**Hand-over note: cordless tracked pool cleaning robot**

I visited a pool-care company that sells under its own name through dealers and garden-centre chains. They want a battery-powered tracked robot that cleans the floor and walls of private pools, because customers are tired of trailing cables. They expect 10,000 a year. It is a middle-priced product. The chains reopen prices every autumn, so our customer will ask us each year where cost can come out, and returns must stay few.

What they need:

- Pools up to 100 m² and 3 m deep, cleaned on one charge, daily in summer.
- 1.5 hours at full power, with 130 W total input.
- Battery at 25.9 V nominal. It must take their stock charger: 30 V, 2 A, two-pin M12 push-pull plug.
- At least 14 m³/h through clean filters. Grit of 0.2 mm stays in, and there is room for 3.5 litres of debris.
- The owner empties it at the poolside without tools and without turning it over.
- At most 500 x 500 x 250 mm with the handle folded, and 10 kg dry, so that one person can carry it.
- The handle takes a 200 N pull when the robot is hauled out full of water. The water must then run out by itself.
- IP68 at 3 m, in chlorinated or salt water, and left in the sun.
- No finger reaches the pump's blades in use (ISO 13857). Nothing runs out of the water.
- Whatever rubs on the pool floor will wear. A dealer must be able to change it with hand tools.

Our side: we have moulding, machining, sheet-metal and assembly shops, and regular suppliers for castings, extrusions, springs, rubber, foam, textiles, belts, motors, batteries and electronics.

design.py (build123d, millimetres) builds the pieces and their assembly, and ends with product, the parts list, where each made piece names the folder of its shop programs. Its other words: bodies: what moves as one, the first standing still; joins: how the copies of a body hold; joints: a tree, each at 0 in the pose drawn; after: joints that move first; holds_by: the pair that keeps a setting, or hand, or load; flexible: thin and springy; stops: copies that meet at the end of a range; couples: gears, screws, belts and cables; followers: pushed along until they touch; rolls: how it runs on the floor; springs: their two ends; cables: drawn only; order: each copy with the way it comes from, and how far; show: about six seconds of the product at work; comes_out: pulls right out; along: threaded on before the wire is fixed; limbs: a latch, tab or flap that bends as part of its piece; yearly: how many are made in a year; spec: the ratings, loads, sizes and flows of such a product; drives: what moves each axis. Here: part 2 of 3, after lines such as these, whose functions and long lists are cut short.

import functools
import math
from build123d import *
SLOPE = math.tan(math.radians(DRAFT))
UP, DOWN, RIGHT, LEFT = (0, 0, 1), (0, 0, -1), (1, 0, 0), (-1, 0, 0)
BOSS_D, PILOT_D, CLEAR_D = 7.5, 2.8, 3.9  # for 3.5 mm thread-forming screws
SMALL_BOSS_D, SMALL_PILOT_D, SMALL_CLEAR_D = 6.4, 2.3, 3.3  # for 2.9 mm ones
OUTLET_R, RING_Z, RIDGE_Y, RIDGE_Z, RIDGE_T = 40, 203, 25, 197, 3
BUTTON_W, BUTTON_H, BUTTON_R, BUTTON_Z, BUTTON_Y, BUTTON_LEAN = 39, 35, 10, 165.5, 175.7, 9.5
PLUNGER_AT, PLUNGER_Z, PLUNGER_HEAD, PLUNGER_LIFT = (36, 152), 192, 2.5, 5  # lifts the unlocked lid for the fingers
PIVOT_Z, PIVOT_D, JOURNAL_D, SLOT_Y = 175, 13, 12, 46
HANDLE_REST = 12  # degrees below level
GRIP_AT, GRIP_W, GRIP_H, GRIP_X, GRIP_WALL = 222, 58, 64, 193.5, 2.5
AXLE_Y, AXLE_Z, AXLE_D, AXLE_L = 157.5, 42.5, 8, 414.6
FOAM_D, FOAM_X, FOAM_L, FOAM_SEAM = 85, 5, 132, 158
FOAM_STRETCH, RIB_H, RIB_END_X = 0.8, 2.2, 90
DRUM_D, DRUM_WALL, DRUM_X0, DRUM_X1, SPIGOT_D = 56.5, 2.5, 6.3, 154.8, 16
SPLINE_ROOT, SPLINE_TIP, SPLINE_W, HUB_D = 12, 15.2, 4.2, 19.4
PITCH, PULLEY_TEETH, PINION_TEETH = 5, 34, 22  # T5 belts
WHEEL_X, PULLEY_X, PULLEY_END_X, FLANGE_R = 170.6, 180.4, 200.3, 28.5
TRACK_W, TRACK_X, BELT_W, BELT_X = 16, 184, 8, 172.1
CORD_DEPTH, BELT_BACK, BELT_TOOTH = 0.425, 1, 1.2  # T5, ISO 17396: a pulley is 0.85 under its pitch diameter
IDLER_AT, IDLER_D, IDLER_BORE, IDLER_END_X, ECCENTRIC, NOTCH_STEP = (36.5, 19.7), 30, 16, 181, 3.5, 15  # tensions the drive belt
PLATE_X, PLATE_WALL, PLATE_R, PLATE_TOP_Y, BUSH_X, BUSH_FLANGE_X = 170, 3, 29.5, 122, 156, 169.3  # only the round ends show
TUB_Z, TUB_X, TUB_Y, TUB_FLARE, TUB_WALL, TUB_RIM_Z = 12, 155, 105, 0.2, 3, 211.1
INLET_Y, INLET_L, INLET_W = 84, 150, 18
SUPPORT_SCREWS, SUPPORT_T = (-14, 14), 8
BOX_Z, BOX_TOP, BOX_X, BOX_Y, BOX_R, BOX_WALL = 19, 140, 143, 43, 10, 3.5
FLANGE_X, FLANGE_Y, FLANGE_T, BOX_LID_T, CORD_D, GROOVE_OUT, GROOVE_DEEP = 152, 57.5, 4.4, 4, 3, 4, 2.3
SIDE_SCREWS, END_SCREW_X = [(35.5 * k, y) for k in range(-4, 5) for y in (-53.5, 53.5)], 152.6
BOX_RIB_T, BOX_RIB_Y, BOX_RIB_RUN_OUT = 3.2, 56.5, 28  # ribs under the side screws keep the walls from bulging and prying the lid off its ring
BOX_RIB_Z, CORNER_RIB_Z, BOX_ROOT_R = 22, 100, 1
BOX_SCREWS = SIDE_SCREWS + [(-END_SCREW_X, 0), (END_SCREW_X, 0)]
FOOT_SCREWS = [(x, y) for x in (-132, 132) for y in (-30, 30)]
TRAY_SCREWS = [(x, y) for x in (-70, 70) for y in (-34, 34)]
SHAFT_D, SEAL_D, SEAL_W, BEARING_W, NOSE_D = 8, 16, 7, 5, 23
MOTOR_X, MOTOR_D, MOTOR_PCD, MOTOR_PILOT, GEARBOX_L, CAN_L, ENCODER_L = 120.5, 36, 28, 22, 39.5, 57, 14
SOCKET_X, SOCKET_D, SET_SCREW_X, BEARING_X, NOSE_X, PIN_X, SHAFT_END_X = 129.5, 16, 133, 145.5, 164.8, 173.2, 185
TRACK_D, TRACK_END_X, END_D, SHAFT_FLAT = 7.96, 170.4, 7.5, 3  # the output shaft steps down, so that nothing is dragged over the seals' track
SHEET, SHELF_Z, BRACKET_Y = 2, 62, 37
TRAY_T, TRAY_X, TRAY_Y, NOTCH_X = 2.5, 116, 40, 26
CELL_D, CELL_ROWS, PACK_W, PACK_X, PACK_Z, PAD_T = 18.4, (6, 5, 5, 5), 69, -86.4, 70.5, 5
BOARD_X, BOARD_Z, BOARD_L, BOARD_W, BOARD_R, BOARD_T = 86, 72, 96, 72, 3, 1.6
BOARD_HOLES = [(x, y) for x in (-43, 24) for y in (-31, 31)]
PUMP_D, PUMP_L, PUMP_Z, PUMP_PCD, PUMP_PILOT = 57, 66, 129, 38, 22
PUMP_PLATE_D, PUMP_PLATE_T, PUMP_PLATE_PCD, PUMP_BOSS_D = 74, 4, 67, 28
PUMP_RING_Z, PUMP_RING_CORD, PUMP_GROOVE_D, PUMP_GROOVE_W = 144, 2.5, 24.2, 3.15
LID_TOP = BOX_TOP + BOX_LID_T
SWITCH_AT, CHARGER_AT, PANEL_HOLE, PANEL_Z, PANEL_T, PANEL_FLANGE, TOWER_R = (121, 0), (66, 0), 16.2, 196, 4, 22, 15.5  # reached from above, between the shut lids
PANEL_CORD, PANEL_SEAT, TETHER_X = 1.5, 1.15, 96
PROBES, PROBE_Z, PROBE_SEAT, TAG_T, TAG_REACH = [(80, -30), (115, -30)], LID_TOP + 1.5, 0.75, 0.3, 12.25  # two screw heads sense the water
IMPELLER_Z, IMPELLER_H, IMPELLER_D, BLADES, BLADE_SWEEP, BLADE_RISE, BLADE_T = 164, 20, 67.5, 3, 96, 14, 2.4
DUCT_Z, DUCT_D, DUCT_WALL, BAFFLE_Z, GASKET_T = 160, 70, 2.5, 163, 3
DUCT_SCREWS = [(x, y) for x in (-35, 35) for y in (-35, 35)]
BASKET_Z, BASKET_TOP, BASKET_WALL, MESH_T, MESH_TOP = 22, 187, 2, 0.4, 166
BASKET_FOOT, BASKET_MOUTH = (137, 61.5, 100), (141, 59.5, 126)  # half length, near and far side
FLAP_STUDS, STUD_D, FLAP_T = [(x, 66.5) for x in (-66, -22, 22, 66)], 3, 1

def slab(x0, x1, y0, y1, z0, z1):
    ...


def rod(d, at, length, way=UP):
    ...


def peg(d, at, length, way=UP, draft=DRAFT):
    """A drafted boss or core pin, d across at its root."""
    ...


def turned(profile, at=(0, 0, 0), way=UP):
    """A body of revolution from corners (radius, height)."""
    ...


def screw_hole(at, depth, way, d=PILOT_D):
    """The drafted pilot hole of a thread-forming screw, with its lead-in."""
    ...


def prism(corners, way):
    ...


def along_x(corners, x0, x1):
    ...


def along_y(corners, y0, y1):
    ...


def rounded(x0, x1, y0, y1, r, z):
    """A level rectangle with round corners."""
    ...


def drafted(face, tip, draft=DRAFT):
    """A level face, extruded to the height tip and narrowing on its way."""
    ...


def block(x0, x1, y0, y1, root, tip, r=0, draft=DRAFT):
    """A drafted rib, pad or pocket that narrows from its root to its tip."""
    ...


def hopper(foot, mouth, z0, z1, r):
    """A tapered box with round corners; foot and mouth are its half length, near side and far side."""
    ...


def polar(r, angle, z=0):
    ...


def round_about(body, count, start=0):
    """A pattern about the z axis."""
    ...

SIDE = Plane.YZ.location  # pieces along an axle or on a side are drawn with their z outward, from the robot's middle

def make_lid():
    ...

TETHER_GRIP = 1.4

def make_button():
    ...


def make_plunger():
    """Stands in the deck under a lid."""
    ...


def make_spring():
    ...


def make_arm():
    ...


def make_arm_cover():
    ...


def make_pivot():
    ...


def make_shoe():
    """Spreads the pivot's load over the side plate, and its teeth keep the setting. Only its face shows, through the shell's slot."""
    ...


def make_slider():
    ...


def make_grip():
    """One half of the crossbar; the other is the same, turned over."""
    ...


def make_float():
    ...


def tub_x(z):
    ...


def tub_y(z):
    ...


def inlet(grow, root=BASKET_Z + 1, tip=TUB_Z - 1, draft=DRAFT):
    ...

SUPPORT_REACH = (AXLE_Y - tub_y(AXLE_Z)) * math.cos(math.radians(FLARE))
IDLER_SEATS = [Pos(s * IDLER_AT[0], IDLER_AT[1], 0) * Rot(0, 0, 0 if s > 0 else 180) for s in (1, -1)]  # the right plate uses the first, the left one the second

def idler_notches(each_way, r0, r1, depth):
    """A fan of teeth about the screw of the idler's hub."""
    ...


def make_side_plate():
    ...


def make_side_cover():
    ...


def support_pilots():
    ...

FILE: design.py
def make_support():
    """Carries the axle between two roller halves."""
    t, foot = SUPPORT_T / 2, -SUPPORT_REACH
    with BuildPart() as support:
        with BuildSketch(Plane.YZ):
            Polygon((foot, -19), (foot + 13, -19), (3, -10), (3, 10), (foot + 13, 19), (foot, 19), align=None)
            Circle(11)
        extrude(amount=1.5, both=True)
        add(turned([(AXLE_D / 2 + 0.5, -t), (6.9, -t), (7, 0), (6.9, t), (AXLE_D / 2 + 0.5, t), (AXLE_D / 2 + 0.1, t - 0.5), (AXLE_D / 2 + 0.05, 0), (AXLE_D / 2 + 0.1, 0.5 - t)][::-1], way=(1, 0, 0)))
        add(slab(-t, t, foot, foot + 2.5, -19, 19))
        add([rod(BOSS_D, (0, foot, z), 13, (0, 1, 0)) for z in SUPPORT_SCREWS])
        add([rod(AXLE_D + 0.2, (-t, 0, 0), 2 * t, (1, 0, 0)), *support_pilots()], mode=Mode.SUBTRACT)
    return support.part


def make_drain_valve():
    """An umbrella under the floor: suction shuts it, the water inside opens it on lifting."""
    with BuildPart() as valve:
        add(turned([(0, -2), (6, -1.8), (17, -0.8), (17, 0), (2.45, 0), (2.45, TUB_WALL), (3.1, TUB_WALL), (3.1, TUB_WALL + 0.5), (1.5, TUB_WALL + 3), (0, TUB_WALL + 3)]))
    return valve.part


# ---------------------------------------------------------------- rollers and belts

def make_axle():
    with BuildPart() as axle:
        Cylinder(AXLE_D / 2, AXLE_L)
        chamfer(axle.edges().filter_by(GeomType.CIRCLE), 0.5)
    return axle.part


def spline(z0, z1, play=0):
    """The five drafted splines of the drum's spigot, or their hole."""
    less = (z0 - WHEEL_X) * SLOPE - play / 2
    with BuildSketch(Plane.XY.offset(z0)) as section:
        with PolarLocations(SPIGOT_D / 4, 5):
            Rectangle(SPIGOT_D / 2, SPLINE_W - 2 * less)
        Circle(SPLINE_TIP / 2 - less, mode=Mode.INTERSECT)
        Circle(SPLINE_ROOT / 2 - less)
    return drafted(section.sketch.face(), z1)


def drum_r(z):
    return DRUM_D / 2 + (DRUM_X1 - z) * SLOPE


CAP_SEAT_R, CAP_SEAT_L, CAP_X = drum_r(DRUM_X0) - DRUM_WALL + 0.1, 3, SUPPORT_T / 2 + 0.6


DRUM_SEAM_X = 149.5


def drum_vents():
    """A small hole, and a window at the sleeve's end."""
    return [rod(2, (-DRUM_D / 2 + 8, 11, DRUM_SEAM_X - 2.5), 50, LEFT), block(-2, 2, -1.8, 1.8, DRUM_D / 2 + 25, DRUM_D / 2 - 4).moved(Pos(0, -2, FOAM_X + FOAM_L + 2.5) * Rot(0, -90, 0))]


def drum_ribs(start):
    """They key the foam sleeve."""
    r = drum_r(start)
    return round_about(block(r - 1.95, r + RIB_H, -1.7, 1.7, start, RIB_END_X), 6)


def make_drum():
    r, inner, floor = SPIGOT_D / 2 - 0.06, drum_r(DRUM_X1) - DRUM_WALL, DRUM_X1 - 3
    with BuildPart() as drum:
        add(turned([(0, floor), (inner - 1, floor), (inner, floor - 1), (CAP_SEAT_R - 0.1, DRUM_X0 + CAP_SEAT_L + 0.3), (CAP_SEAT_R, DRUM_X0 + CAP_SEAT_L), (CAP_SEAT_R, DRUM_X0 + 0.4),
                    (CAP_SEAT_R + 0.4, DRUM_X0), (drum_r(DRUM_X0), DRUM_X0), (drum_r(DRUM_X1 - 1), DRUM_X1 - 1), (DRUM_D / 2 - 1, DRUM_X1), (11, DRUM_X1), (11, BUSH_X - 0.5),
                    (r + 0.03, BUSH_X - 0.5), (r - 0.1, WHEEL_X - 0.6), (r - 0.4, WHEEL_X - 0.2), (0, WHEEL_X - 0.2)]))
        add([spline(WHEEL_X - 1, PULLEY_END_X), *drum_ribs(DRUM_X0)])
        bore = AXLE_D / 2 + 0.12
        add(turned([(0, floor - 1), (bore + 1.2, floor - 1), (bore + 0.5, floor + 0.7), (bore, PULLEY_END_X), (0, PULLEY_END_X)]), mode=Mode.SUBTRACT)
        with BuildSketch(Plane.XY.offset(floor)):  # lets the water in and out
            with PolarLocations(19, 4, 45):
                Circle(3)
        extrude(amount=3, mode=Mode.SUBTRACT)
        z, outside = DRUM_SEAM_X, drum_r(DRUM_SEAM_X)
        add([*drum_vents(), turned([(outside - 0.2, z), (outside + 0.2, z - 0.8), (outside + 0.2, z + 0.8)])], mode=Mode.SUBTRACT)
    return drum.part


def make_end_cap():
    z, r, bore = CAP_X, CAP_SEAT_R + 0.04, AXLE_D / 2 + 0.12
    with BuildPart() as cap:
        add(turned([(bore + 0.5, z), (drum_r(DRUM_X0) - 0.5, z), (drum_r(DRUM_X0) - 0.5, DRUM_X0), (r, DRUM_X0), (r, DRUM_X0 + CAP_SEAT_L - 0.6), (r - 0.5, DRUM_X0 + CAP_SEAT_L - 0.1),
                    (r - 2, DRUM_X0 + CAP_SEAT_L - 0.1), (r - 2.1, DRUM_X0), (6.8, DRUM_X0), (6.6, z + 13), (bore + 0.14, z + 13), (bore, z + 0.5)]))
        with BuildSketch(Plane.XY.offset(z)):
            with PolarLocations(16, 4):
                Circle(3)
        extrude(amount=3, mode=Mode.SUBTRACT)
    return cap.part


def sleeve_core():
    """Tapered like the drum, and a little smaller."""
    start = FOAM_X - 1
    return peg(2 * (drum_r(start) - FOAM_STRETCH), (0, 0, start), FOAM_L + 1).fuse(*drum_ribs(start))


def make_sleeve():
    with BuildPart() as sleeve:
        with BuildSketch(Plane.XY.offset(FOAM_X)):
            Circle(FOAM_D / 2)
        extrude(amount=FOAM_L)
        fillet(sleeve.edges().filter_by(GeomType.CIRCLE), 1.5)
        seam = prism([(FOAM_D / 2 - 0.4, 0, 0), (FOAM_D / 2 + 0.1, -0.5, 0), (FOAM_D / 2 + 0.1, 0.5, 0)], (0, 0, DRUM_X1))
        add([sleeve_core(), seam.rotate(Axis.Z, FOAM_SEAM)], mode=Mode.SUBTRACT)
    return sleeve.part


def pitch_r(teeth):
    return teeth * PITCH / (2 * math.pi)


def toothed(teeth, z0, z1, belt_middle, phase=0):
    """A T5 rim with a groove on +x, drafted from z0 to a lead-in at z1; it has the standard size under the belt's middle."""
    r = pitch_r(teeth) - CORD_DEPTH + (belt_middle - z0) * SLOPE
    groove = [(r, -1.5), (r - 1.4, -0.9), (r - 1.4, 0.9), (r, 1.5)]
    rim = drafted(Face(Wire.make_polygon([polar(d, 360 * (k + phase) / teeth + math.degrees(w / r), z0) for k in range(teeth) for d, w in groove])), z1)
    return rim & turned([(0, z0), (r + 1, z0), (r + 1, z1 - 2), (r - 1, z1), (0, z1)])


def hub_and_spokes(z0, z1, rim):
    """Stands in a wheel that is cored from outside."""
    return [peg(HUB_D, (0, 0, z0), z1 - z0), *round_about(block(8, rim + 1, -0.9, 0.9, z0, z1 - 1), 5)]


def spline_hole(z0, z1):
    return [spline(z0 - 1, z1 + 1, -0.04), Solid.make_cone(8.2, 5.6, 1.2, Plane((0, 0, z0)))]


def make_wheel(z0, flange, z1, web, belt_middle):
    rim = pitch_r(PULLEY_TEETH) - 4.2
    with BuildPart() as wheel:
        add([rod(2 * FLANGE_R, (0, 0, z0), flange), toothed(PULLEY_TEETH, z0 + flange, z1, belt_middle)])
        add(peg(2 * rim, (0, 0, z1), z1 - z0 - web, DOWN), mode=Mode.SUBTRACT)
        add(hub_and_spokes(z0 + 1, z1, rim))
        add(spline_hole(z0, z1), mode=Mode.SUBTRACT)
    return wheel.part


def make_track_pulley():
    return make_wheel(PULLEY_X, 3, PULLEY_END_X, 3, TRACK_X + TRACK_W / 2)


def make_belt_wheel():
    return make_wheel(WHEEL_X, 1.3, PULLEY_X - 0.1, 2.4, BELT_X + BELT_W / 2)


def make_spacer():
    z0, z1, r = WHEEL_X, PULLEY_X - 0.1, PLATE_R - 0.4
    with BuildPart() as spacer:
        add(turned([(0, z0), (r, z0), (r - 0.12, z1), (r - 2.3, z1), (r - 2.45, z0 + 2.4), (0, z0 + 2.4)]))
        add(hub_and_spokes(z0 + 1, z1, r - 2.4))
        add(spline_hole(z0, z1), mode=Mode.SUBTRACT)
    return spacer.part


CROSS_PIN_D, CROSS_PIN_L, PINION_X = 3, 20, 171


def pinion_slot():
    """Takes the torque from the cross pin, and shuts the pin in; the rim is cored beyond its ends."""
    l, w, floor = CROSS_PIN_L / 2 + 0.3, CROSS_PIN_D / 2 + 0.05, PIN_X + CROSS_PIN_D / 2
    return [slab(-l, l, -w, w, PINION_X - 1, floor), *round_about(block(l + 1.2, l + 3.5, -2.2, 2.2, PINION_X - 1, floor + 0.5, 0.5), 2)]


def make_pinion():
    z1, rim = SHAFT_END_X + 0.2, pitch_r(PINION_TEETH) - 4
    with BuildPart() as pinion:
        add([rod(39, (0, 0, PINION_X), 1), toothed(PINION_TEETH, PINION_X + 1, z1, BELT_X + BELT_W / 2, 0.5)])
        add(peg(2 * rim, (0, 0, z1), z1 - PINION_X - 3, DOWN), mode=Mode.SUBTRACT)
        add([peg(END_D + 5.4, (0, 0, PINION_X + 1), z1 - PINION_X - 1), block(-rim - 0.3, rim + 0.3, -3.8, 3.8, PINION_X + 1, PIN_X + 4)])
        add([turned([(0, PINION_X), (END_D / 2 + 0.6, PINION_X), (END_D / 2 + 0.14, PINION_X + 0.5), (END_D / 2 + 0.03, z1), (0, z1)]), *pinion_slot()], mode=Mode.SUBTRACT)
    return pinion.part


def make_idler():
    """Crowned."""
    z0, z1, middle, bore, r = PLATE_X + 0.3, IDLER_END_X - 0.2, BELT_X + BELT_W / 2, IDLER_BORE / 2 + 0.15, IDLER_D / 2
    with BuildPart() as idler:
        add(turned([(bore + 0.5, z0), (r - 0.2, z0), (r, middle), (r - 0.15, z1 - 0.8), (r - 0.9, z1), (bore + 0.5, z1), (bore + 0.05, z1 - 0.5), (bore, middle), (bore + 0.06, z0 + 0.5)]))
        add([turned([(bore + 2, face), (r - 2, face), (r - 2.1, floor), (bore + 2.1, floor)]) for face, floor in ((z0, middle - 1), (z1, middle + 1))], mode=Mode.SUBTRACT)
    return idler.part


def make_idler_hub():
    """An eccentric about its screw: turned by its hexagon, it takes up 3 mm of belt, and three teeth keep it set.."""
    length = IDLER_END_X - PLATE_X
    with BuildPart() as hub:
        with BuildSketch(Plane.XY.offset(IDLER_END_X)):
            with Locations((ECCENTRIC, 0)):
                RegularPolygon(9.5, 6, major_radius=False)
        extrude(amount=2)
        add(peg(IDLER_BORE + 0.1, (ECCENTRIC, 0, IDLER_END_X), length, DOWN))
        add(peg(IDLER_BORE - 4.6, (ECCENTRIC, 0, PLATE_X), length), mode=Mode.SUBTRACT)
        add([peg(BOSS_D + 0.4, (0, 0, IDLER_END_X), length, DOWN), *idler_notches(1, 9.4, 11.1, 0.65)])
        add(peg(CLEAR_D + 0.1, (0, 0, PLATE_X), length + 2), mode=Mode.SUBTRACT)
    return hub.part


def belt_path(wheels):
    """The pitch line, anticlockwise round wheels (x, y, radius); one that runs on the belt's back has a negative radius.
    Gives each wheel's arc and the run that leaves it: length, then centre and radius at both ends, first and last bearing of the belt's back."""
    pairs = list(zip(wheels, wheels[1:] + wheels[:1]))
    leaves = [math.atan2(b[1] - a[1], b[0] - a[0]) - math.acos((a[2] - b[2]) / math.dist(a[:2], b[:2])) for a, b in pairs]
    path = []
    for k, (a, b) in enumerate(pairs):
        turn = (leaves[k] - leaves[k - 1]) % math.copysign(math.tau, a[2])
        path += [(a[2] * turn, a, a, leaves[k] - turn, leaves[k]), (math.sqrt(math.dist(a[:2], b[:2]) ** 2 - (a[2] - b[2]) ** 2), a, b, leaves[k], leaves[k])]
    return path


def make_belt(wheels, width, first=0):
    """A T5 belt with a tooth so far past +x on its first wheel."""
    path = belt_path(wheels)
    total = sum(leg[0] for leg in path)
    teeth, back, land = round(total / PITCH), BELT_BACK - CORD_DEPTH, -CORD_DEPTH

    def on_leg(leg, t, h):
        _, a, b, start, end = leg
        x, y, r = [u + (v - u) * t for u, v in zip(a, b)]
        bearing = start + (end - start) * t
        return x + (r + h) * math.cos(bearing), y + (r + h) * math.sin(bearing)

    def point(s, h):
        s %= total
        for leg in path:
            if s <= leg[0]:
                return on_leg(leg, s / leg[0], h)
            s -= leg[0]

    start = first + wheels[0][2] * (-path[0][3] % math.tau)
    inside = [point(start + total * k / teeth + u, h) for k in range(teeth) for u, h in ((-1.325, land), (-0.888, land - BELT_TOOTH), (0.888, land - BELT_TOOTH), (1.325, land))]
    with BuildPart() as belt:
        with BuildSketch():
            with BuildLine():
                for arc, run in zip(path[::2], path[1::2]):
                    ThreePointArc(*[on_leg(arc, t, back) for t in (0, 0.5, 1)])
                    Line(on_leg(run, 0, back), on_leg(run, 1, back))
            make_face()
            Polygon(*inside, align=None, mode=Mode.SUBTRACT)
        extrude(amount=width)
    return belt.part


# From the rear roller at the origin toward -x
TRACK_WHEELS = [(0, 0, pitch_r(PULLEY_TEETH)), (-2 * AXLE_Y, 0, pitch_r(PULLEY_TEETH))]
DRIVE_WHEELS = [TRACK_WHEELS[0], (IDLER_AT[0] + ECCENTRIC - AXLE_Y, IDLER_AT[1], CORD_DEPTH - BELT_BACK - IDLER_D / 2), (-AXLE_Y, 0, pitch_r(PINION_TEETH))]


# ---------------------------------------------------------------- dry box, drives and pump

def box_outline(out, z):
    """The dry box's plan, so far outside its inner wall at the rim."""
    return rounded(-BOX_X - out, BOX_X + out, -BOX_Y - out, BOX_Y + out, BOX_R + out, z)


def box_body(inset):
    out, z = BOX_WALL - inset, BOX_Z + inset
    with BuildPart() as body:
        add(drafted(box_outline(out, BOX_TOP + bool(inset)), z))
        fillet(body.faces().sort_by(Axis.Z)[0].edges(), 5.5 - inset)
    return body.part


def nose_bore():
    """The bored seat of a 688 bearing and of two lip seals 8 x 16 x 7, in the right end."""
    r = SEAL_D / 2
    return turned([(0, BOX_X - 4), (6.4, BOX_X - 4), (6.5, BEARING_X), (r, BEARING_X), (r, NOSE_X - 0.8), (r + 0.4, NOSE_X), (0, NOSE_X)], (0, 0, AXLE_Z), (1, 0, 0))


def column_core(x, y):
    """From below: takes the tub's screw, or only hollows the column."""
    return screw_hole((x, y, BOX_Z), SHELF_Z - BOX_Z - 14.5, UP, PILOT_D if (x, y) in FOOT_SCREWS else 4.2)


def end_ears(tip):
    """For the lid's two end screws; they stand in the tub's slots."""
    return round_about(block(BOX_X - 5, END_SCREW_X + 3.7, -3.9, 3.9, BOX_TOP, tip, 3.5), 2)


def ear_pockets(side):
    """They leave a rib between each end screw's boss and the wall."""
    return [slab(s * (BOX_X + BOX_WALL + 0.2), s * (END_SCREW_X - 3.5), side * 1.4, side * 90, BOX_TOP - 17, BOX_TOP - FLANGE_T - 0.2) for s in (-1, 1)]


def make_box():
    under_flange = BOX_TOP - FLANGE_T
    with BuildPart() as box:
        add(box_body(0))
        add(block(-FLANGE_X, FLANGE_X, -FLANGE_Y, FLANGE_Y, BOX_TOP, under_flange, 10, draft=1))
        fillet(box.faces().filter_by(Axis.Z).sort_by(Axis.Z)[-2].inner_wires()[0].edges(), BOX_ROOT_R)
        add(end_ears(BOX_TOP - 15))
        add([*ear_pockets(1), *ear_pockets(-1)], mode=Mode.SUBTRACT)
        for x, y in SIDE_SCREWS:
            s = math.copysign(1, y)
            foot = BOX_RIB_Z if abs(x) < BOX_X - BOX_R else CORNER_RIB_Z
            rib = block(x - BOX_RIB_T / 2, x + BOX_RIB_T / 2, 0, s * BOX_RIB_Y, under_flange + 1, BOX_Z, draft=0.5)
            outline = [(0, BOX_TOP), (s * FLANGE_Y, BOX_TOP), (s * FLANGE_Y, foot + BOX_RIB_RUN_OUT), (s * (BOX_Y + 1), foot), (0, foot)]
            add([peg(BOSS_D, (x, y, under_flange + 1), 11, DOWN), rib & along_x(outline, x - BOX_RIB_T, x + BOX_RIB_T)])
        upright = [edge for edge in box.edges() if edge.bounding_box().size.Z > (BOX_TOP - BOX_Z) / 2]
        fillet([edge for edge in upright if abs(edge.center().X) < BOX_X - BOX_R - 1 and abs(edge.center().Y) < BOX_Y + BOX_WALL], BOX_ROOT_R)  # the long ribs' roots
        add(round_about(turned([(0, BOX_X), (NOSE_D / 2 + 0.2, BOX_X), (NOSE_D / 2 - 0.03, NOSE_X - 0.6), (NOSE_D / 2 - 0.6, NOSE_X), (0, NOSE_X)], (0, 0, AXLE_Z), (1, 0, 0)), 2))
        add(box_body(BOX_WALL), mode=Mode.SUBTRACT)
        add([peg(BOSS_D + 0.6, (x, y, BOX_Z + 1), SHELF_Z - BOX_Z - 1) for x, y in FOOT_SCREWS + TRAY_SCREWS])
        for x, y in FOOT_SCREWS + TRAY_SCREWS:
            add([screw_hole((x, y, SHELF_Z), 12, DOWN), column_core(x, y)], mode=Mode.SUBTRACT)
        add([block(x - 1, x + 1, -14, 14, BOX_Z + 1, AXLE_Z - MOTOR_D / 2 - 0.4) for x in (-50, 50)])  # catch the motors' tails in a fall
        add([block(NOTCH_X - 5.8, NOTCH_X - 2.8, s * (TRAY_Y - 6), s * (BOX_Y + 1), BOX_Z + 1, SHELF_Z + 4) for s in (-1, 1)])  # stand in the tray's notches and take the battery's thrust
        add([*round_about(nose_bore(), 2), *[screw_hole((x, y, BOX_TOP), 13.5, DOWN) for x, y in BOX_SCREWS]], mode=Mode.SUBTRACT)
        add(Solid.extrude(box_outline(GROOVE_OUT + 2, BOX_TOP) - box_outline(GROOVE_OUT - 2, BOX_TOP), (0, 0, -GROOVE_DEEP)), mode=Mode.SUBTRACT)  # for a 3 mm O-ring
    return box.part


def make_box_ring():
    path = box_outline(GROOVE_OUT, BOX_TOP - GROOVE_DEEP + CORD_D / 2).outer_wire()
    with BuildPart() as ring:
        with BuildSketch(Plane(path @ 0, z_dir=path % 0)):
            Circle(CORD_D / 2)
        sweep(path=path)
    return ring.part


PUMP_SEAL_Z, PUMP_COLLAR_Z = LID_TOP - 0.5, LID_TOP + 3
PUMP_NOSE_Z = PUMP_SEAL_Z + 2 * SEAL_W + 0.8
PUMP_SCREWS = [polar(PUMP_PLATE_PCD / 2, 45 + 90 * k)[:2] for k in range(4)]


def tower(grow, root, tip):
    """So far outside the room under the button and the charge socket."""
    r = TOWER_R + grow
    return block(CHARGER_AT[0] - r, SWITCH_AT[0] + r, -r, r, root, tip, 8 + grow)


def pump_bore():
    """Straight, with a lead-in for the pump plate's O-ring."""
    r = PUMP_BOSS_D / 2 + 0.08
    return turned([(0, BOX_TOP), (r + 0.7, BOX_TOP), (r, BOX_TOP + 1.8), (r, PUMP_COLLAR_Z), (0, PUMP_COLLAR_Z)])


def make_box_lid():
    hang = PUMP_Z + PUMP_PLATE_T
    with BuildPart() as lid:
        add(block(-FLANGE_X, FLANGE_X, -FLANGE_Y, FLANGE_Y, BOX_TOP, LID_TOP, 10, draft=1))
        add(end_ears(LID_TOP))
        add(Solid.extrude(box_outline(-0.3, BOX_TOP) - box_outline(-2.3, BOX_TOP), (0, 0, -2.5)))  # enters the box
        add([peg(PUMP_BOSS_D + 6, (0, 0, LID_TOP), PUMP_COLLAR_Z - LID_TOP), tower(3, BOX_TOP, PANEL_Z), *[peg(10, (x, y, LID_TOP), PROBE_Z - LID_TOP) for x, y in PROBES]])
        add([boss for x, y in PUMP_SCREWS for boss in (peg(BOSS_D, (x, y, BOX_TOP), BOX_TOP - hang, DOWN), peg(BOSS_D, (x, y, LID_TOP), 1.5))])  # blind
        add([peg(BOSS_D + 0.3, (x, y, LID_TOP), DUCT_Z - LID_TOP) for x, y in DUCT_SCREWS])
        add([block(x - 1.1, x + 1.1, -BOX_Y - 3, BOX_Y + 3, LID_TOP, LID_TOP + 5) for x in (-135, -95, -55, 55, 135)])
        add([screw_hole((x, y, hang), 10.3, UP) for x, y in PUMP_SCREWS] + [screw_hole((x, y, DUCT_Z), DUCT_Z - LID_TOP, DOWN) for x, y in DUCT_SCREWS], mode=Mode.SUBTRACT)
        add([pump_bore(), tower(0, BOX_TOP, PANEL_Z - PANEL_T), *[peg(CLEAR_D + 0.1, (x, y, LID_TOP), BOX_LID_T, DOWN) for x, y in BOX_SCREWS]], mode=Mode.SUBTRACT)
        for places, top, hole, wall, seat, depth in (((SWITCH_AT, CHARGER_AT), PANEL_Z, PANEL_HOLE, PANEL_T, 20, PANEL_SEAT), (PROBES, PROBE_Z, 4.1, PROBE_Z - BOX_TOP, 6.6, PROBE_SEAT)):
            add([body for at in places for body in (peg(hole + 0.1, (*at, top), wall, DOWN), peg(seat, (*at, top), depth, DOWN))], mode=Mode.SUBTRACT)  # each hole has a seat for an O-ring
    return lid.part


def make_socket_cap():
    """A bung on a strap, which is buttoned into the ridge bar; it keeps grit and water off the charge pins."""
    reach, r = TETHER_X - CHARGER_AT[0], STUD_D / 2
    with BuildPart() as cap:
        add(turned([(0, 2.5), (9.5, 2.5), (10, 0), (6.15, 0), (6.15, -5), (5.6, -6), (4.5, -6), (4.4, 0), (0, 0)]))
        add([block(0, reach + 4, -3, 3, 0, 1.2, 2.5), block(-7, -4.6, -6, 6, 2.5, 11, 1, draft=2)])  # strap and pull tab
        add(turned([(0, 0), (r, 0), (r, TETHER_GRIP), (r + 0.7, TETHER_GRIP), (r + 0.7, TETHER_GRIP + 0.5), (r - 0.5, TETHER_GRIP + 2.3), (0, TETHER_GRIP + 2.3)], (reach, 0, 0), DOWN))
    return cap.part


BRACKET_DROP, BRACKET_REACH, BRACKET_WAIST = 17, 18, 20
MOTOR_HOLES = [polar(MOTOR_PCD / 2, 45 + 90 * k)[:2] for k in range(4)]
KEY_HOLE_D = 5


def make_bracket():
    """Carries a gear motor; z along the motor, y up."""
    top, back = SHELF_Z - AXLE_Z, MOTOR_X + SHEET
    with BuildPart() as bracket:
        with BuildSketch(Plane.YZ.offset(-BRACKET_Y)) as section:
            Polygon((-BRACKET_DROP, MOTOR_X), (top + SHEET, MOTOR_X), (top + SHEET, MOTOR_X + BRACKET_REACH), (top, MOTOR_X + BRACKET_REACH), (top, back), (-BRACKET_DROP, back), align=None)
            fillet([v for v in section.vertices() if (v.X, v.Y) == (top + SHEET, MOTOR_X)], 2 * SHEET)
            fillet([v for v in section.vertices() if (v.X, v.Y) == (top, back)], SHEET)
        extrude(amount=2 * BRACKET_Y)
        fillet(bracket.edges().filter_by(Axis.Y).group_by(Axis.Z)[-1], 1)
        with BuildSketch(Plane.XY.offset(MOTOR_X)):
            for s in (-1, 1):
                Polygon((s * BRACKET_WAIST, -BRACKET_DROP), (s * BRACKET_Y, top - 8), (s * BRACKET_Y, -BRACKET_DROP), align=None)
            Circle(MOTOR_PILOT / 2 + 0.1)
            with Locations(*MOTOR_HOLES):
                Circle(1.7)
        extrude(amount=SHEET, dir=UP, mode=Mode.SUBTRACT)
        add([rod(CLEAR_D, (y, top, x), SHEET, (0, 1, 0)) for x, y in FOOT_SCREWS if x > 0] + [rod(KEY_HOLE_D, (0, top, SET_SCREW_X), SHEET, (0, 1, 0))], mode=Mode.SUBTRACT)
    return bracket.part


PUMP_HOLES = [polar(PUMP_PCD / 2, 45 + 90 * k)[:2] for k in range(4)]
PILOT_DEPTH, THROAT_D = 5.3, 10


def make_pump_plate():
    """Carries the pump motor and its seals. Its boss stands through the box lid in the pump's stream, and passes the motor's 25 W to the water at 0.7 K/W."""
    r, boss, top, nose, pilot, seat = PUMP_PLATE_D / 2, PUMP_BOSS_D / 2, PUMP_Z + PUMP_PLATE_T, PUMP_NOSE_Z, PUMP_PILOT / 2 + 0.04, SEAL_D / 2
    low, high, root = PUMP_RING_Z - PUMP_GROOVE_W / 2, PUMP_RING_Z + PUMP_GROOVE_W / 2, PUMP_GROOVE_D / 2
    with BuildPart() as plate:
        add(turned([(0, PUMP_Z), (r - 0.3, PUMP_Z), (r, PUMP_Z + 0.3), (r, top - 0.3), (r - 0.3, top), (boss, top), (boss, low), (root, low), (root, high), (boss, high),
                    (boss, nose - 1.5), (boss - 0.8, nose), (0, nose)]))
        add(turned([(0, PUMP_Z), (pilot + 0.5, PUMP_Z), (pilot, PUMP_Z + 0.5), (pilot, PUMP_Z + PILOT_DEPTH), (THROAT_D / 2, PUMP_Z + PILOT_DEPTH), (THROAT_D / 2, PUMP_SEAL_Z),
                    (seat, PUMP_SEAL_Z), (seat, nose - 0.8), (seat + 0.4, nose), (0, nose)]), mode=Mode.SUBTRACT)
        with BuildSketch(Plane.XY.offset(PUMP_Z)):
            with Locations(*PUMP_HOLES):
                Circle(2.25)
            with Locations(*PUMP_SCREWS):
                Circle(CLEAR_D / 2)
        extrude(amount=PUMP_PLATE_T, mode=Mode.SUBTRACT)
    return plate.part


MOTOR_SHAFT_L, COLLAR_D, END_TAP, END_DRILL = 20, 10.5, 6.5, 8
SOCKET_END_X, SOCKET_FLOOR_X, SEAT_END_X = BOX_X - 3, MOTOR_X + MOTOR_SHAFT_L + 0.2, BEARING_X + BEARING_W
SOCKET_PLAY, SOCKET_PILOT_D, CHIP_ROOM, PIN_HOLE_D, PIN_SINK_D = 0.02, 5.9, 2, 3.1, 3.8


def make_output_shaft():
    """Its D socket takes the gear motor's torque; the set screw only holds it endwise."""
    r, track, end = SHAFT_D / 2, TRACK_D / 2, END_D / 2
    with BuildPart() as shaft:
        add(turned([(0, SOCKET_X), (SOCKET_D / 2 - 0.5, SOCKET_X), (SOCKET_D / 2, SOCKET_X + 0.5), (SOCKET_D / 2, SOCKET_END_X - 2), (COLLAR_D / 2 + 1, SOCKET_END_X + 1), (COLLAR_D / 2, SOCKET_END_X + 2),
                    (COLLAR_D / 2, BEARING_X), (r, BEARING_X), (r, SEAT_END_X), (track, SEAT_END_X + 0.3), (track, TRACK_END_X), (end, TRACK_END_X + 0.9),
                    (end, SHAFT_END_X - 1.2), (end - 0.5, SHAFT_END_X), (0, SHAFT_END_X)]))
        add([d_hole(SOCKET_X, SOCKET_FLOOR_X, 2 * SOCKET_PLAY).rotate(Axis.Z, 90), rod(SOCKET_PILOT_D, (0, 0, SOCKET_X), SOCKET_FLOOR_X + CHIP_ROOM - SOCKET_X),
             Solid.make_cone(r + 0.5, r - 1.5, 2, Plane((0, 0, SOCKET_X)))], mode=Mode.SUBTRACT)
        sink = (PIN_SINK_D - PIN_HOLE_D) / 2
        add([rod(4, (0, 0, SET_SCREW_X), 10, (0, 1, 0)), turned([(0, -end), (PIN_SINK_D / 2, -end), (PIN_HOLE_D / 2, sink - end), (PIN_HOLE_D / 2, end - sink), (PIN_SINK_D / 2, end), (0, end)], (0, 0, PIN_X), RIGHT)], mode=Mode.SUBTRACT)
        add(turned([(0, 0), (2, 0), (1.5, 0.5), (1.5, END_TAP), (1.25, END_TAP), (1.25, END_DRILL), (0, END_DRILL + 0.75)], (0, 0, SHAFT_END_X), DOWN), mode=Mode.SUBTRACT)  # M3, for the pinion's screw
    return shaft.part

def make_tray():
    top = SHELF_Z + TRAY_T
    with BuildPart() as tray:
        with BuildSketch(Plane.XY.offset(SHELF_Z)):
            RectangleRounded(2 * TRAY_X, 2 * TRAY_Y, 4)
            Circle(PUMP_D / 2 + 1.5, mode=Mode.SUBTRACT)
            with Locations(*TRAY_SCREWS):
                Circle(CLEAR_D / 2, mode=Mode.SUBTRACT)
            with Locations((NOTCH_X, -TRAY_Y), (NOTCH_X, TRAY_Y)):  # the gear motors' leads come up here
                RectangleRounded(12, 20, 3, mode=Mode.SUBTRACT)
        extrude(amount=TRAY_T)
        w = PACK_W / 2 + 0.5
        add([block(-TRAY_X + 4, -34, y - 0.9, y + 0.9, top, PACK_Z) for y in (-22, 0, 22)])  # the battery's cradle
        add([block(-111, -83, s * (w - 0.2), s * (w + 2), top, top + 26) for s in (-1, 1)])
        end, high = PACK_X + CELL_ROWS[0] * CELL_D / 2 + 0.2, top + 52
        buttress = along_y([(-64, top), (NOTCH_X - 12, top), (NOTCH_X - 12, top + 4), (end + 4, high), (-64, high)], -TRAY_Y, TRAY_Y)
        for s in (-1, 1):  # two buttressed corners keep the battery off the pump motor in a fall
            add([block(-65, NOTCH_X, s * (w - 0.3), s * (w + 2.7), top, high) & buttress, block(end, end + 3.2, s * 14, s * (w + 1), top, high)])
        add([peg(SMALL_BOSS_D, (BOARD_X + x, y, top), BOARD_Z - top) for x, y in BOARD_HOLES])
        add([screw_hole((BOARD_X + x, y, BOARD_Z), 8.6, DOWN, SMALL_PILOT_D) for x, y in BOARD_HOLES], mode=Mode.SUBTRACT)
    return tray.part


# Keyed sockets on the board, each with its plug: name, ways, pitch, place. No lead of the box lid fits another's socket.
HEADERS = {"Battery plug": (3, 3.96, (-41, 18)), "Pump plug": (4, 3.96, (-41, 0)), "Left motor plug": (6, 2.5, (-24, -29)), "Right motor plug": (6, 2.5, (-24, 29)),
           "Switch plug": (4, 2.5, (-5, 29)), "Charge plug": (2, 2.5, (10, 29)), "Probe plug": (3, 2.5, (8, -29))}


def make_board():
    with BuildPart() as board:
        with BuildSketch():
            RectangleRounded(BOARD_L, BOARD_W, BOARD_R)
            with Locations(*BOARD_HOLES):
                Circle(1.6, mode=Mode.SUBTRACT)
            for ways, pitch, at in (HEADERS["Battery plug"], HEADERS["Pump plug"]):  # for the power sockets' pins
                with Locations(at), GridLocations(0, pitch, 1, ways):
                    Circle(0.85, mode=Mode.SUBTRACT)
        extrude(amount=BOARD_T)
    return board.part


PAD = (84, 56, 4)
PACK_H = CELL_D * (1 + (len(CELL_ROWS) - 1) * math.sqrt(3) / 2)


def make_pad():
    with BuildPart() as pad:
        with BuildSketch():
            RectangleRounded(*PAD)
        extrude(amount=PAD_T)
    return pad.part


def blade_section(k, steps, r0, r1, below, above):
    """A radial section of a blade; the blades climb against the turning, so that they lift the water."""
    z = 1.8 + BLADE_T / 2 + BLADE_RISE * k / steps
    angle = -BLADE_SWEEP * k / steps
    return Wire.make_polygon([polar(r0, angle, z - below), polar(r1, angle, z - below), polar(r1, angle, z + above), polar(r0, angle, z + above)])


HUB_R = 7.2


def under_blades():
    return round_about(Solid.make_loft([blade_section(k, 8, 5.5, 40, 25, 0) for k in range(9)]), BLADES)


def d_hole(z0, z1, play):
    """A motor shaft's end: 8 mm with a flat at 7."""
    return rod(SHAFT_D + play, (0, 0, z0), z1 - z0) - slab(SHAFT_FLAT + play / 2, 6, -5, 5, z0 - 1, z1 + 1)


def make_impeller():
    with BuildPart() as impeller:
        add(turned([(0, 0), (HUB_R, 0), (HUB_R - 0.25, IMPELLER_H - 0.8), (HUB_R - 1, IMPELLER_H), (0, IMPELLER_H)]))
        add([room & peg(2 * HUB_R + 1, (0, 0, IMPELLER_H), IMPELLER_H, DOWN) for room in under_blades()])  # under a blade the hub's draft runs the other way
        add(round_about(Solid.make_loft([blade_section(k, 8, 6, IMPELLER_D / 2, BLADE_T / 2, BLADE_T / 2) for k in range(9)]), BLADES))
        add([d_hole(0, IMPELLER_H - 3, 0.1), rod(4.4, (0, 0, 0), IMPELLER_H), Solid.make_cone(4.6, 3, 1.6)], mode=Mode.SUBTRACT)
    return impeller.part


def duct_cup(x, y):
    return turned([(0, DUCT_Z - 1), (CLEAR_D / 2, DUCT_Z - 1), (CLEAR_D / 2, DUCT_Z + DUCT_WALL), (3.8, DUCT_Z + DUCT_WALL), (4, BAFFLE_Z + 3), (0, BAFFLE_Z + 3)], (x, y, 0))


BAFFLE_X, BAFFLE_Y, GASKET_Z = tub_x(BAFFLE_Z) - TUB_WALL - 0.4, tub_y(BAFFLE_Z) - TUB_WALL - 0.4, BAFFLE_Z + DUCT_WALL
TONGUE_END_X, TONGUE_Y = tub_x(BAFFLE_Z) - 0.4, 13.5  # the baffle's tongues fill the tub's slots
GRILLE, GRILLE_BAR = [6.4 * (k - 23.5) for k in range(48)], 2.9  # the slots between these bars are 3.9 mm wide at the tips


def make_duct():
    """The impeller's duct, in a baffle with a bay for each basket. With its gasket it shuts the tub's top, so that the pump draws through the filters."""
    r, top, foot = DUCT_D / 2, RIDGE_Z - 0.3, LID_TOP + 0.2
    x, near, far = basket_sizes(GASKET_Z, -1.2)
    with BuildPart() as duct:
        with BuildSketch(Plane.XY.offset(BAFFLE_Z)):
            RectangleRounded(2 * BAFFLE_X, 2 * BAFFLE_Y, 4)
            RectangleRounded(2 * TONGUE_END_X, 2 * TONGUE_Y, 1)
            with Locations((0, -(near + far) / 2), (0, (near + far) / 2)):
                RectangleRounded(2 * x, far - near, 8, mode=Mode.SUBTRACT)
        extrude(amount=DUCT_WALL)
        add(turned([(0, DUCT_Z), (r + DUCT_WALL + 0.2, DUCT_Z), (r + DUCT_WALL + 0.4, BAFFLE_Z), (r + DUCT_WALL - 0.2, top), (0, top)]))
        add([peg(12.6, (u, v, BAFFLE_Z), BAFFLE_Z - DUCT_Z, DOWN) for u, v in DUCT_SCREWS])
        for s in (-1, 1):
            add([block(s * (BAFFLE_X - 2.2), s * BAFFLE_X, 4 - BAFFLE_Y, BAFFLE_Y - 4, BAFFLE_Z, BAFFLE_Z - 7), block(1 - BAFFLE_X, BAFFLE_X - 1, s * 46, s * 48, BAFFLE_Z, BAFFLE_Z - 7)])  # ribs
            add([block(u - GRILLE_BAR / 2, u + GRILLE_BAR / 2, s * 46.4, s * 49.4, BAFFLE_Z, foot) for u in GRILLE])  # keep fingers from the duct's mouth while a basket is out
            add([block(u - 5, u + 5, s * 29, s * 31.2, BAFFLE_Z, foot) for u in (-143, -80, 97.5, 143)])  # feet, against the suction of a clogged filter
        add(turned([(0, DUCT_Z), (r + 1.7, DUCT_Z), (r + 0.7, DUCT_Z + 1), (r + 0.2, DUCT_Z + 4), (r - 0.2, top), (0, top)]), mode=Mode.SUBTRACT)  # mouth and throat
        add([tower(3.5, BAFFLE_Z, GASKET_Z), *[duct_cup(u, v) for u, v in DUCT_SCREWS]], mode=Mode.SUBTRACT)
    return duct.part


def gasket_plan():
    """The outline, then the openings, as corners (x, y, radius). Its edges press on tub, baskets and the box lid's tower."""
    def opening(x0, x1, y0, y1, r):
        return [(x0, y0, r), (x1, y0, r), (x1, y1, r), (x0, y1, r)]

    a, b, tongue, w = BAFFLE_X + 0.9, BAFFLE_Y + 1.8, TONGUE_END_X + 0.7, TONGUE_Y + 0.9
    half = [(a, -b, 3), (a, -w, 0.5), (tongue, -w, 0.5), (tongue, w, 0.5), (a, w, 0.5), (a, b, 3)]
    x, near, far = basket_sizes(GASKET_Z, 0.3)
    r = TOWER_R + 2.2
    return [half + [(-u, -v, corner) for u, v, corner in half], opening(-x, x, near, far, 6.7), opening(-x, x, -far, -near, 6.7),
            opening(CHARGER_AT[0] - r, SWITCH_AT[0] + r, -r, r, 10.2), opening(6 - x, DUCT_D / 2 + 6.5, -44, 44, 4)]


def make_gasket():
    outline, *openings = gasket_plan()
    with BuildPart() as gasket:
        with BuildSketch(Plane.XY.offset(GASKET_Z)):
            for corners, mode in [(outline, Mode.ADD), *[(corners, Mode.SUBTRACT) for corners in openings]]:
                with BuildLine():
                    FilletPolyline(*[corner[:2] for corner in corners], radius=[corner[2] for corner in corners], close=True)
                make_face(mode=mode)
        extrude(amount=GASKET_T)
    return gasket.part


# ---------------------------------------------------------------- filter baskets

def basket_sizes(z, inset=0):
    t = (z - BASKET_Z) / (BASKET_TOP - BASKET_Z)
    x, near, far = [a + (b - a) * t for a, b in zip(BASKET_FOOT, BASKET_MOUTH)]
    return x - inset, near + inset, far - inset


def basket_body(inset, z0, z1):
    return hopper(basket_sizes(z0, inset), basket_sizes(z1, inset), z0, z1, 7 - inset)


WINDOW_ROWS = ((34, 94), (100, 160))
CATCH_Z, CATCH_Y, CATCH_W, CATCH_DEPTH = 176.5, 84, 11, 1.3  # 9 mm off the middle, so that the cover latches only one way round
LATCH_X, LATCH_W, LATCH_T, LATCH_KNEE_Z = BASKET_MOUTH[0] + 0.2, 24, 1.5, 173.4


def basket_windows():
    """The openings of the four walls, by the way that each faces."""
    windows = {}
    for s, name in ((-1, "-X"), (1, "+X")):
        outlines = [[(basket_sizes(z)[1] + 9, z) for z in row[::-1]] + [(basket_sizes(z)[2] - 9, z) for z in row] for row in WINDOW_ROWS]
        windows[name] = [along_x(outline, s * 133.5, s * 175) for outline in outlines]
    for name, y0, y1 in (("-Y", 30, 66), ("+Y", 92, 170)):
        windows[name] = [slab(x - 28, x + 28, y0, y1, *row) for x in (-93, -31, 31, 93) for row in WINDOW_ROWS]
    return windows


def make_basket():
    floor = BASKET_Z + BASKET_WALL
    with BuildPart() as basket:
        add(basket_body(0, BASKET_Z, BASKET_TOP))
        add(basket_body(BASKET_WALL, floor, BASKET_TOP + 1), mode=Mode.SUBTRACT)
        for bodies in basket_windows().values():
            add(bodies, mode=Mode.SUBTRACT)
        tip = LATCH_X + 0.1 + CATCH_DEPTH
        lug = [(LATCH_X - 1, CATCH_Z), (tip, CATCH_Z), (tip, CATCH_Z + 1), (LATCH_X - 1, CATCH_Z + 8)]
        add([along_y([(s * x, z) for x, z in lug], CATCH_Y - CATCH_W / 2, CATCH_Y + CATCH_W / 2) for s in (-1, 1)])  # for the cover's latches
        add([inlet(2.2, BASKET_Z, BASKET_Z - 5), inlet(2.15, BASKET_Z - 5, TUB_Z + 1, 15)])  # the spout stands in the tub's collar; its end is tapered
        add(inlet(0.2, floor + 1, TUB_Z), mode=Mode.SUBTRACT)
        add([rod(STUD_D + 0.1, (x, y, BASKET_Z), BASKET_WALL) for x, y in FLAP_STUDS], mode=Mode.SUBTRACT)
    return basket.part


def make_mesh():
    floor = BASKET_Z + BASKET_WALL
    with BuildPart() as mesh:
        add(basket_body(BASKET_WALL, floor, MESH_TOP))
        add(basket_body(BASKET_WALL + MESH_T, floor - 1, MESH_TOP + 1), mode=Mode.SUBTRACT)
    return mesh.part


FLAP = (INLET_L + 10, 32, 2)
FLAP_Y, FLAP_ROOT_Y, FLAP_LIFT = 80.4, 72, 60


def make_flap():
    with BuildPart() as flap:
        with BuildSketch():
            with Locations((0, FLAP_Y)):
                RectangleRounded(*FLAP)
        extrude(amount=FLAP_T)
        r = STUD_D / 2
        add([turned([(0, 0), (r, 0), (r, BASKET_WALL), (r + 0.7, BASKET_WALL), (r + 0.7, BASKET_WALL + 0.5), (r - 0.5, BASKET_WALL + 3), (0, BASKET_WALL + 3)], (x, y, 0), DOWN) for x, y in FLAP_STUDS])  # barbed
    return flap.part


COVER_LAP, SPINE_H = LATCH_X + LATCH_T - BASKET_MOUTH[0], 22.3
VENTS, VENT_D, VENT_WALL, VENT_H = [(x, 72) for x in (-120, 120)], 4, 1.5, 12  # wet mesh holds air back, so it leaves the basket by two pipes in the cover


def latch_inside():
    """From the cover down to the lip: 10 N of a finger under the lip lifts the latch off its lug."""
    return [(LATCH_X, BASKET_TOP), (LATCH_X + 0.15, LATCH_KNEE_Z), (LATCH_X + 6.7, LATCH_KNEE_Z - 3.9)]


def vent_bores():
    return [peg(VENT_D + 2 * VENT_H * SLOPE, (x, y, BASKET_TOP), VENT_H) for x, y in VENTS]


def make_basket_cover():
    x, near, far = BASKET_MOUTH
    top, lip = BASKET_TOP + BASKET_WALL, latch_inside()[-1]
    with BuildPart() as cover:
        extrude(rounded(-x - COVER_LAP, x + COVER_LAP, near - COVER_LAP, far + COVER_LAP, 7 + COVER_LAP, BASKET_TOP), amount=BASKET_WALL, dir=UP)
        add([slab(12 - x, x - 12, y, y + s * 1.5, BASKET_TOP - 3, BASKET_TOP) for y, s in ((near + 2.3, 1), (far - 2.9, -1))])  # locate it
        latch = latch_inside() + [(lip[0] + 0.7, lip[1] + 1.2), (LATCH_X + LATCH_T + 0.15, LATCH_KNEE_Z + 0.8), (LATCH_X + LATCH_T, BASKET_TOP)]
        for s in (-1, 1):  # a loop outside each end wall
            add(along_y([(s * u, z) for u, z in latch], CATCH_Y - LATCH_W / 2, CATCH_Y + LATCH_W / 2))
            add(slab(s * x, s * (x + 4), CATCH_Y - CATCH_W / 2 - 0.5, CATCH_Y + CATCH_W / 2 + 0.5, CATCH_Z - 0.1, BASKET_TOP), mode=Mode.SUBTRACT)
        half = [(x, 0), (x, 6), (56, SPINE_H - 5), (46, SPINE_H)]
        profile = along_y([(u, top + h) for u, h in half + [(-u, h) for u, h in half[::-1]]], CATCH_Y - 2, CATCH_Y + 2)
        add(block(-x, x, CATCH_Y - 1.3, CATCH_Y + 1.3, top, top + SPINE_H) & profile)  # the handle is a spine from latch to latch; the lid holds it down
        add([block(u - 1.3, u + 1.3, CATCH_Y - 8, CATCH_Y + 8, top, top + SPINE_H - 1.5) for u in (-44, 44)])
        add([peg(VENT_D + 2 * (VENT_WALL + VENT_H * SLOPE), (u, v, BASKET_TOP), VENT_H) for u, v in VENTS])
        add(vent_bores(), mode=Mode.SUBTRACT)
    return cover.part


# ---------------------------------------------------------------- bought parts

def make_screw(d, length, head, height, pointed=True):
    """A pan head screw with a cross recess."""
    tip = [(d / 2, 0.8 * d - length), (0.1 * d, -length)] if pointed else [(d / 2, 0.12 * d - length), (0.38 * d, -length)]
    with BuildPart() as screw:
        add(turned([(0, height), (0.3 * head, height), (0.45 * head, 0.8 * height), (head / 2, 0.5 * height), (head / 2, 0), (d / 2, 0), *tip, (0, -length)]))
        with BuildSketch(Plane.XY.offset(height)):
            Rectangle(0.55 * head, 0.13 * head)
            Rectangle(0.13 * head, 0.55 * head)
        extrude(amount=-0.6 * height, mode=Mode.SUBTRACT)
    return screw.part


def make_ring(bore, outside, width):
    with BuildPart() as ring:
        with BuildSketch():
            Circle(outside / 2)
            Circle(bore / 2, mode=Mode.SUBTRACT)
        extrude(amount=width)
    return ring.part


def make_o_ring(bore, cord):
    with BuildPart() as ring:
        Torus((bore + cord) / 2, cord / 2)
    return ring.part


def make_tag():
    with BuildPart() as tag:
        with BuildSketch():
            Circle(3.5)
            with Locations((7, 0)):
                Rectangle(14, 3.5)
            Circle(2.15, mode=Mode.SUBTRACT)
            with Locations((TAG_REACH, 0)):
                Circle(0.8, mode=Mode.SUBTRACT)
        extrude(amount=TAG_T)
    return tag.part


def make_pin(d, length):
    with BuildPart() as pin:
        Cylinder(d / 2, length, align=(Align.CENTER, Align.CENTER, Align.MIN))
        chamfer(pin.edges().filter_by(GeomType.CIRCLE), 0.3)
    return pin.part


def make_set_screw():
    with BuildPart() as screw:
        add(turned([(0, 0), (2, 0), (2, -4.5), (1.55, -5), (0, -5)]))
        with BuildSketch():
            RegularPolygon(1, 6, major_radius=False)
        extrude(amount=-2, mode=Mode.SUBTRACT)
    return screw.part


def make_nut(flats, bore, height, collar=0):
    with BuildPart() as nut:
        with BuildSketch():
            RegularPolygon(flats / 2, 6, major_radius=False)
        extrude(amount=height)
        if collar:
            add(peg(flats - 0.5, (0, 0, height), collar, UP, 20))
        add(rod(bore, (0, 0, 0), height + collar), mode=Mode.SUBTRACT)
    return nut.part


def make_bush(bore, outside, length, flange):
    with BuildPart() as bush:
        add(turned([(bore / 2 + 0.03, 1), (flange / 2, 1), (flange / 2, 0), (outside / 2, 0), (outside / 2, 1.8 - length), (outside / 2 - 0.4, 1 - length), (bore / 2 + 0.03, 1 - length)]))
    return bush.part


def make_seal():
    """Open, with its garter spring, toward +z."""
    r, big = TRACK_D / 2, SEAL_D / 2
    with BuildPart() as seal:
        add(turned([(big - 0.3, 0), (big, 0.7), (big, SEAL_W), (big - 1.1, SEAL_W), (big - 1.1, 2), (r + 1.7, 2), (r + 2.1, 5.5), (r + 1.6, 6.6), (r, 5), (r + 0.8, 2), (r, 0.7), (r, 0.4), (r + 1.6, 0.4), (r + 1.8, 0)]))
    return seal.part


def make_gearbox():
    with BuildPart() as box:
        add(rod(MOTOR_D, (0, 0, 0), GEARBOX_L, DOWN))
        chamfer(box.edges().filter_by(GeomType.CIRCLE), 0.4)
        add(rod(MOTOR_PILOT, (0, 0, 0), 2.5))
        add([rod(3, (x, y, 0), 7, DOWN) for x, y in MOTOR_HOLES] + [rod(SHAFT_D + 0.2, (0, 0, -7), 10)], mode=Mode.SUBTRACT)
    return box.part


def make_motor_can():
    end = -GEARBOX_L - CAN_L
    with BuildPart() as motor:
        add(rod(MOTOR_D - 0.2, (0, 0, end), CAN_L))
        fillet(motor.edges().group_by(Axis.Z)[0], 1)
        add(rod(32, (0, 0, end), ENCODER_L, DOWN))  # encoder under its cap
        add(slab(4.7, 9.7, -7.5, 7.5, end - ENCODER_L - 4.5, end - ENCODER_L))  # six-way plug
    return motor.part


def make_motor_shaft():
    with BuildPart() as shaft:
        add(rod(SHAFT_D, (0, 0, -7), MOTOR_SHAFT_L + 7))
        chamfer(shaft.edges().group_by(Axis.Z)[-1], 0.4)
        add(slab(-5, 5, SHAFT_FLAT, 5, MOTOR_SHAFT_L - 15, MOTOR_SHAFT_L), mode=Mode.SUBTRACT)
    return shaft.part


PUMP_SHAFT_L, PUMP_LEADS_Z = IMPELLER_Z + IMPELLER_H - 3 - PUMP_Z, PUMP_Z - 24


def make_pump_motor():
    r = PUMP_D / 2
    with BuildPart() as motor:
        add(turned([(0, 5), (PUMP_PILOT / 2 - 0.4, 5), (PUMP_PILOT / 2, 4.6), (PUMP_PILOT / 2, 0), (r - 1, 0), (r, -1), (r, -10), (r - 0.5, -10), (r - 0.5, -44), (r, -44), (r, 2 - PUMP_L), (r - 2, -PUMP_L), (0, -PUMP_L)]))
        add(slab(r - 2, r + 3, -7, 7, PUMP_LEADS_Z - PUMP_Z - 3, PUMP_LEADS_Z - PUMP_Z + 3))  # terminals
        add([rod(4, (x, y, 0), 8, DOWN) for x, y in PUMP_HOLES] + [rod(SHAFT_D + 0.2, (0, 0, -40), 46)], mode=Mode.SUBTRACT)
    return motor.part


def make_pump_shaft():
    with BuildPart() as shaft:
        add([rod(SHAFT_D, (0, 0, -40), IMPELLER_Z - PUMP_Z + 40), d_hole(IMPELLER_Z - PUMP_Z, PUMP_SHAFT_L, 0)])
        chamfer(shaft.edges().group_by(Axis.Z)[-1], 0.5)
        add(rod(4, (0, 0, PUMP_SHAFT_L), 10, DOWN), mode=Mode.SUBTRACT)
    return shaft.part


def make_battery():
    """Twenty-one cells 18650 in their shrink sleeve, with the protection board in the third row's gap."""
    rise = CELL_D * math.sqrt(3) / 2
    cells = [((k - (count - 1) / 2 + (0.5 if row == 2 else 0)) * CELL_D, CELL_D / 2 + row * rise) for row, count in enumerate(CELL_ROWS) for k in range(count)]
    with BuildPart() as pack:
        with BuildSketch(Plane.XZ):
            with Locations(*cells):
                Circle(CELL_D / 2 + 0.01)
            with Locations((0, PACK_H / 2)):
                Rectangle(4.6 * CELL_D, PACK_H - 4)
            with Locations((-2.4 * CELL_D, CELL_D / 2 + 2 * rise)):
                RectangleRounded(16, 30, 2)
            with Locations((0, CELL_D / 2 + rise / 2)):
                Rectangle(5 * CELL_D, rise)
        extrude(amount=PACK_W / 2, both=True)
    return pack.part


def make_desiccant():
    with BuildPart() as sachet:
        Box(40, 16, 10, align=(Align.CENTER, Align.CENTER, Align.MIN))
        fillet(sachet.edges(), 3)
    return sachet.part


def make_switch():
    with BuildPart() as switch:
        add(turned([(0, -3.1), (6.1, -3.1), (6.1, 2), (PANEL_FLANGE / 2 - 0.8, 2), (PANEL_FLANGE / 2, 1.2), (PANEL_FLANGE / 2, 0), (8, 0), (8, -15), (7, -15), (7, -26), (0, -26)]))
        add(round_about(slab(3.75, 4.25, -1.4, 1.4, -33, -26), 4))  # the contact on x, the lamp on y
    return switch.part


def make_switch_button():
    with BuildPart() as button:
        add(rod(12, (0, 0, -0.5), 2.8))
        fillet(button.edges().sort_by(Axis.Z)[-1], 0.25)
    return button.part


def make_charge_socket():
    """M12, inner push-pull, IEC 61076-2-010: the charger's plug is only pushed in."""
    with BuildPart() as socket:
        add(turned([(0, 3.5), (4.2, 3.5), (4.2, -5), (6, -5), (6, 4), (PANEL_FLANGE / 2 - 0.4, 4), (PANEL_FLANGE / 2, 3.6), (PANEL_FLANGE / 2, 0), (8, 0), (8, -15), (0, -15)]))
        add([rod(1.4, (x, 0, -19), 4) for x in (-2.7, 2.7)])
    return socket.part


def header_size(ways, pitch):
    return (ways * pitch, 8.5, 16.5) if pitch > 3 else ((ways + 1) * pitch - 0.1, 5.8, 9.8)


def make_header(ways, pitch):
    length, width, height = header_size(ways, pitch)
    with BuildPart() as header:
        Box(length, width, 0.6 * height, align=(Align.CENTER, Align.CENTER, Align.MIN))
        Box(length - 1, width - 1.6, height, align=(Align.CENTER, Align.CENTER, Align.MIN))
    return header.part


# ---------------------------------------------------------------- places

def on_side(side, y=0, z=0):
    """On the right (1) or left (-1) side, about the line along x through y, z."""
    return Pos(0, y, z) * Rot(0, 0, 0 if side > 0 else 180) * SIDE


def out(z, x=0, y=0):
    return Pos(x, y, z)


FLIP = Rot(180, 0, 0)
SIDES, ENDS = (1, -1), (Rot(0, 0, 180), Rot(0, 0, 0))  # right, left; front, rear
ROLLERS = [on_side(s, y, AXLE_Z) for y in (-AXLE_Y, AXLE_Y) for s in SIDES]  # front right, front left, rear right, rear left
DRIVES = [on_side(s, 0, AXLE_Z) for s in SIDES]
IDLERS = [at * seat for at, seat in zip(DRIVES, IDLER_SEATS)]
PLUNGERS = [end * Pos(*PLUNGER_AT, 0) for end in ENDS]
HANDLE = Pos(0, 0, PIVOT_Z) * Rot(-HANDLE_REST, 0, 0)
ARMS = [HANDLE * SIDE, HANDLE * Rot(0, 180, 0) * SIDE]
GRIPS = [HANDLE * Pos(0, GRIP_AT, 0) * Rot(0, turn, 0) for turn in (0, 180)]
PIVOTS = [on_side(s, 0, PIVOT_Z) for s in SIDES]
LOCKS = [end * Location(Plane((0, 0, BUTTON_Z), x_dir=(-1, 0, 0), z_dir=(0, 1, 0))) for end in ENDS]
BOARD = Pos(BOARD_X, 0, BOARD_Z)


def belts_at(x, width):
    return [ROLLERS[2] * out(x), ROLLERS[3] * out(x + width) * Rot(0, 180, 0)]


def header_at(name):
    _, pitch, (x, y) = HEADERS[name]
    return BOARD * Pos(x, y, BOARD_T) * Rot(0, 0, 90 if pitch > 3 else 0)


if __name__ == "__main__":
    lid, button, spring, arm, arm_cover, pivot, slider, grip = make_lid(), make_button(), make_spring(), make_arm(), make_arm_cover(), make_pivot(), make_slider(), make_grip()
    plate, cover, support, valve, axle, drum, cap, sleeve = make_side_plate(), make_side_cover(), make_support(), make_drain_valve(), make_axle(), make_drum(), make_end_cap(), make_sleeve()
    pulley, wheel, spacer, pinion, track, belt = make_track_pulley(), make_belt_wheel(), make_spacer(), make_pinion(), make_belt(TRACK_WHEELS, TRACK_W), make_belt(DRIVE_WHEELS, BELT_W, -0.15)
    plunger, shoe, idler, idler_hub, grip_float, tag = make_plunger(), make_shoe(), make_idler(), make_idler_hub(), make_float(), make_tag()
    bracket, shaft, gearbox, can, motor_shaft, seal = make_bracket(), make_output_shaft(), make_gearbox(), make_motor_can(), make_motor_shaft(), make_seal()
    basket, mesh, flap, basket_cover = make_basket(), make_mesh(), make_flap(), make_basket_cover()
    screw13, screw16, screw25 = [make_screw(3.5, length, 6.6, 2.9) for length in (13, 16, 25)]
    small9, small13 = make_screw(2.9, 9.5, 5.5, 2.4), make_screw(2.9, 13, 5.5, 2.4)
    m3, m4, m5 = make_screw(3, 6, 5.6, 2.4, False), make_screw(4, 10, 8, 3.1, False), make_screw(5, 60, 9.5, 3.7, False)
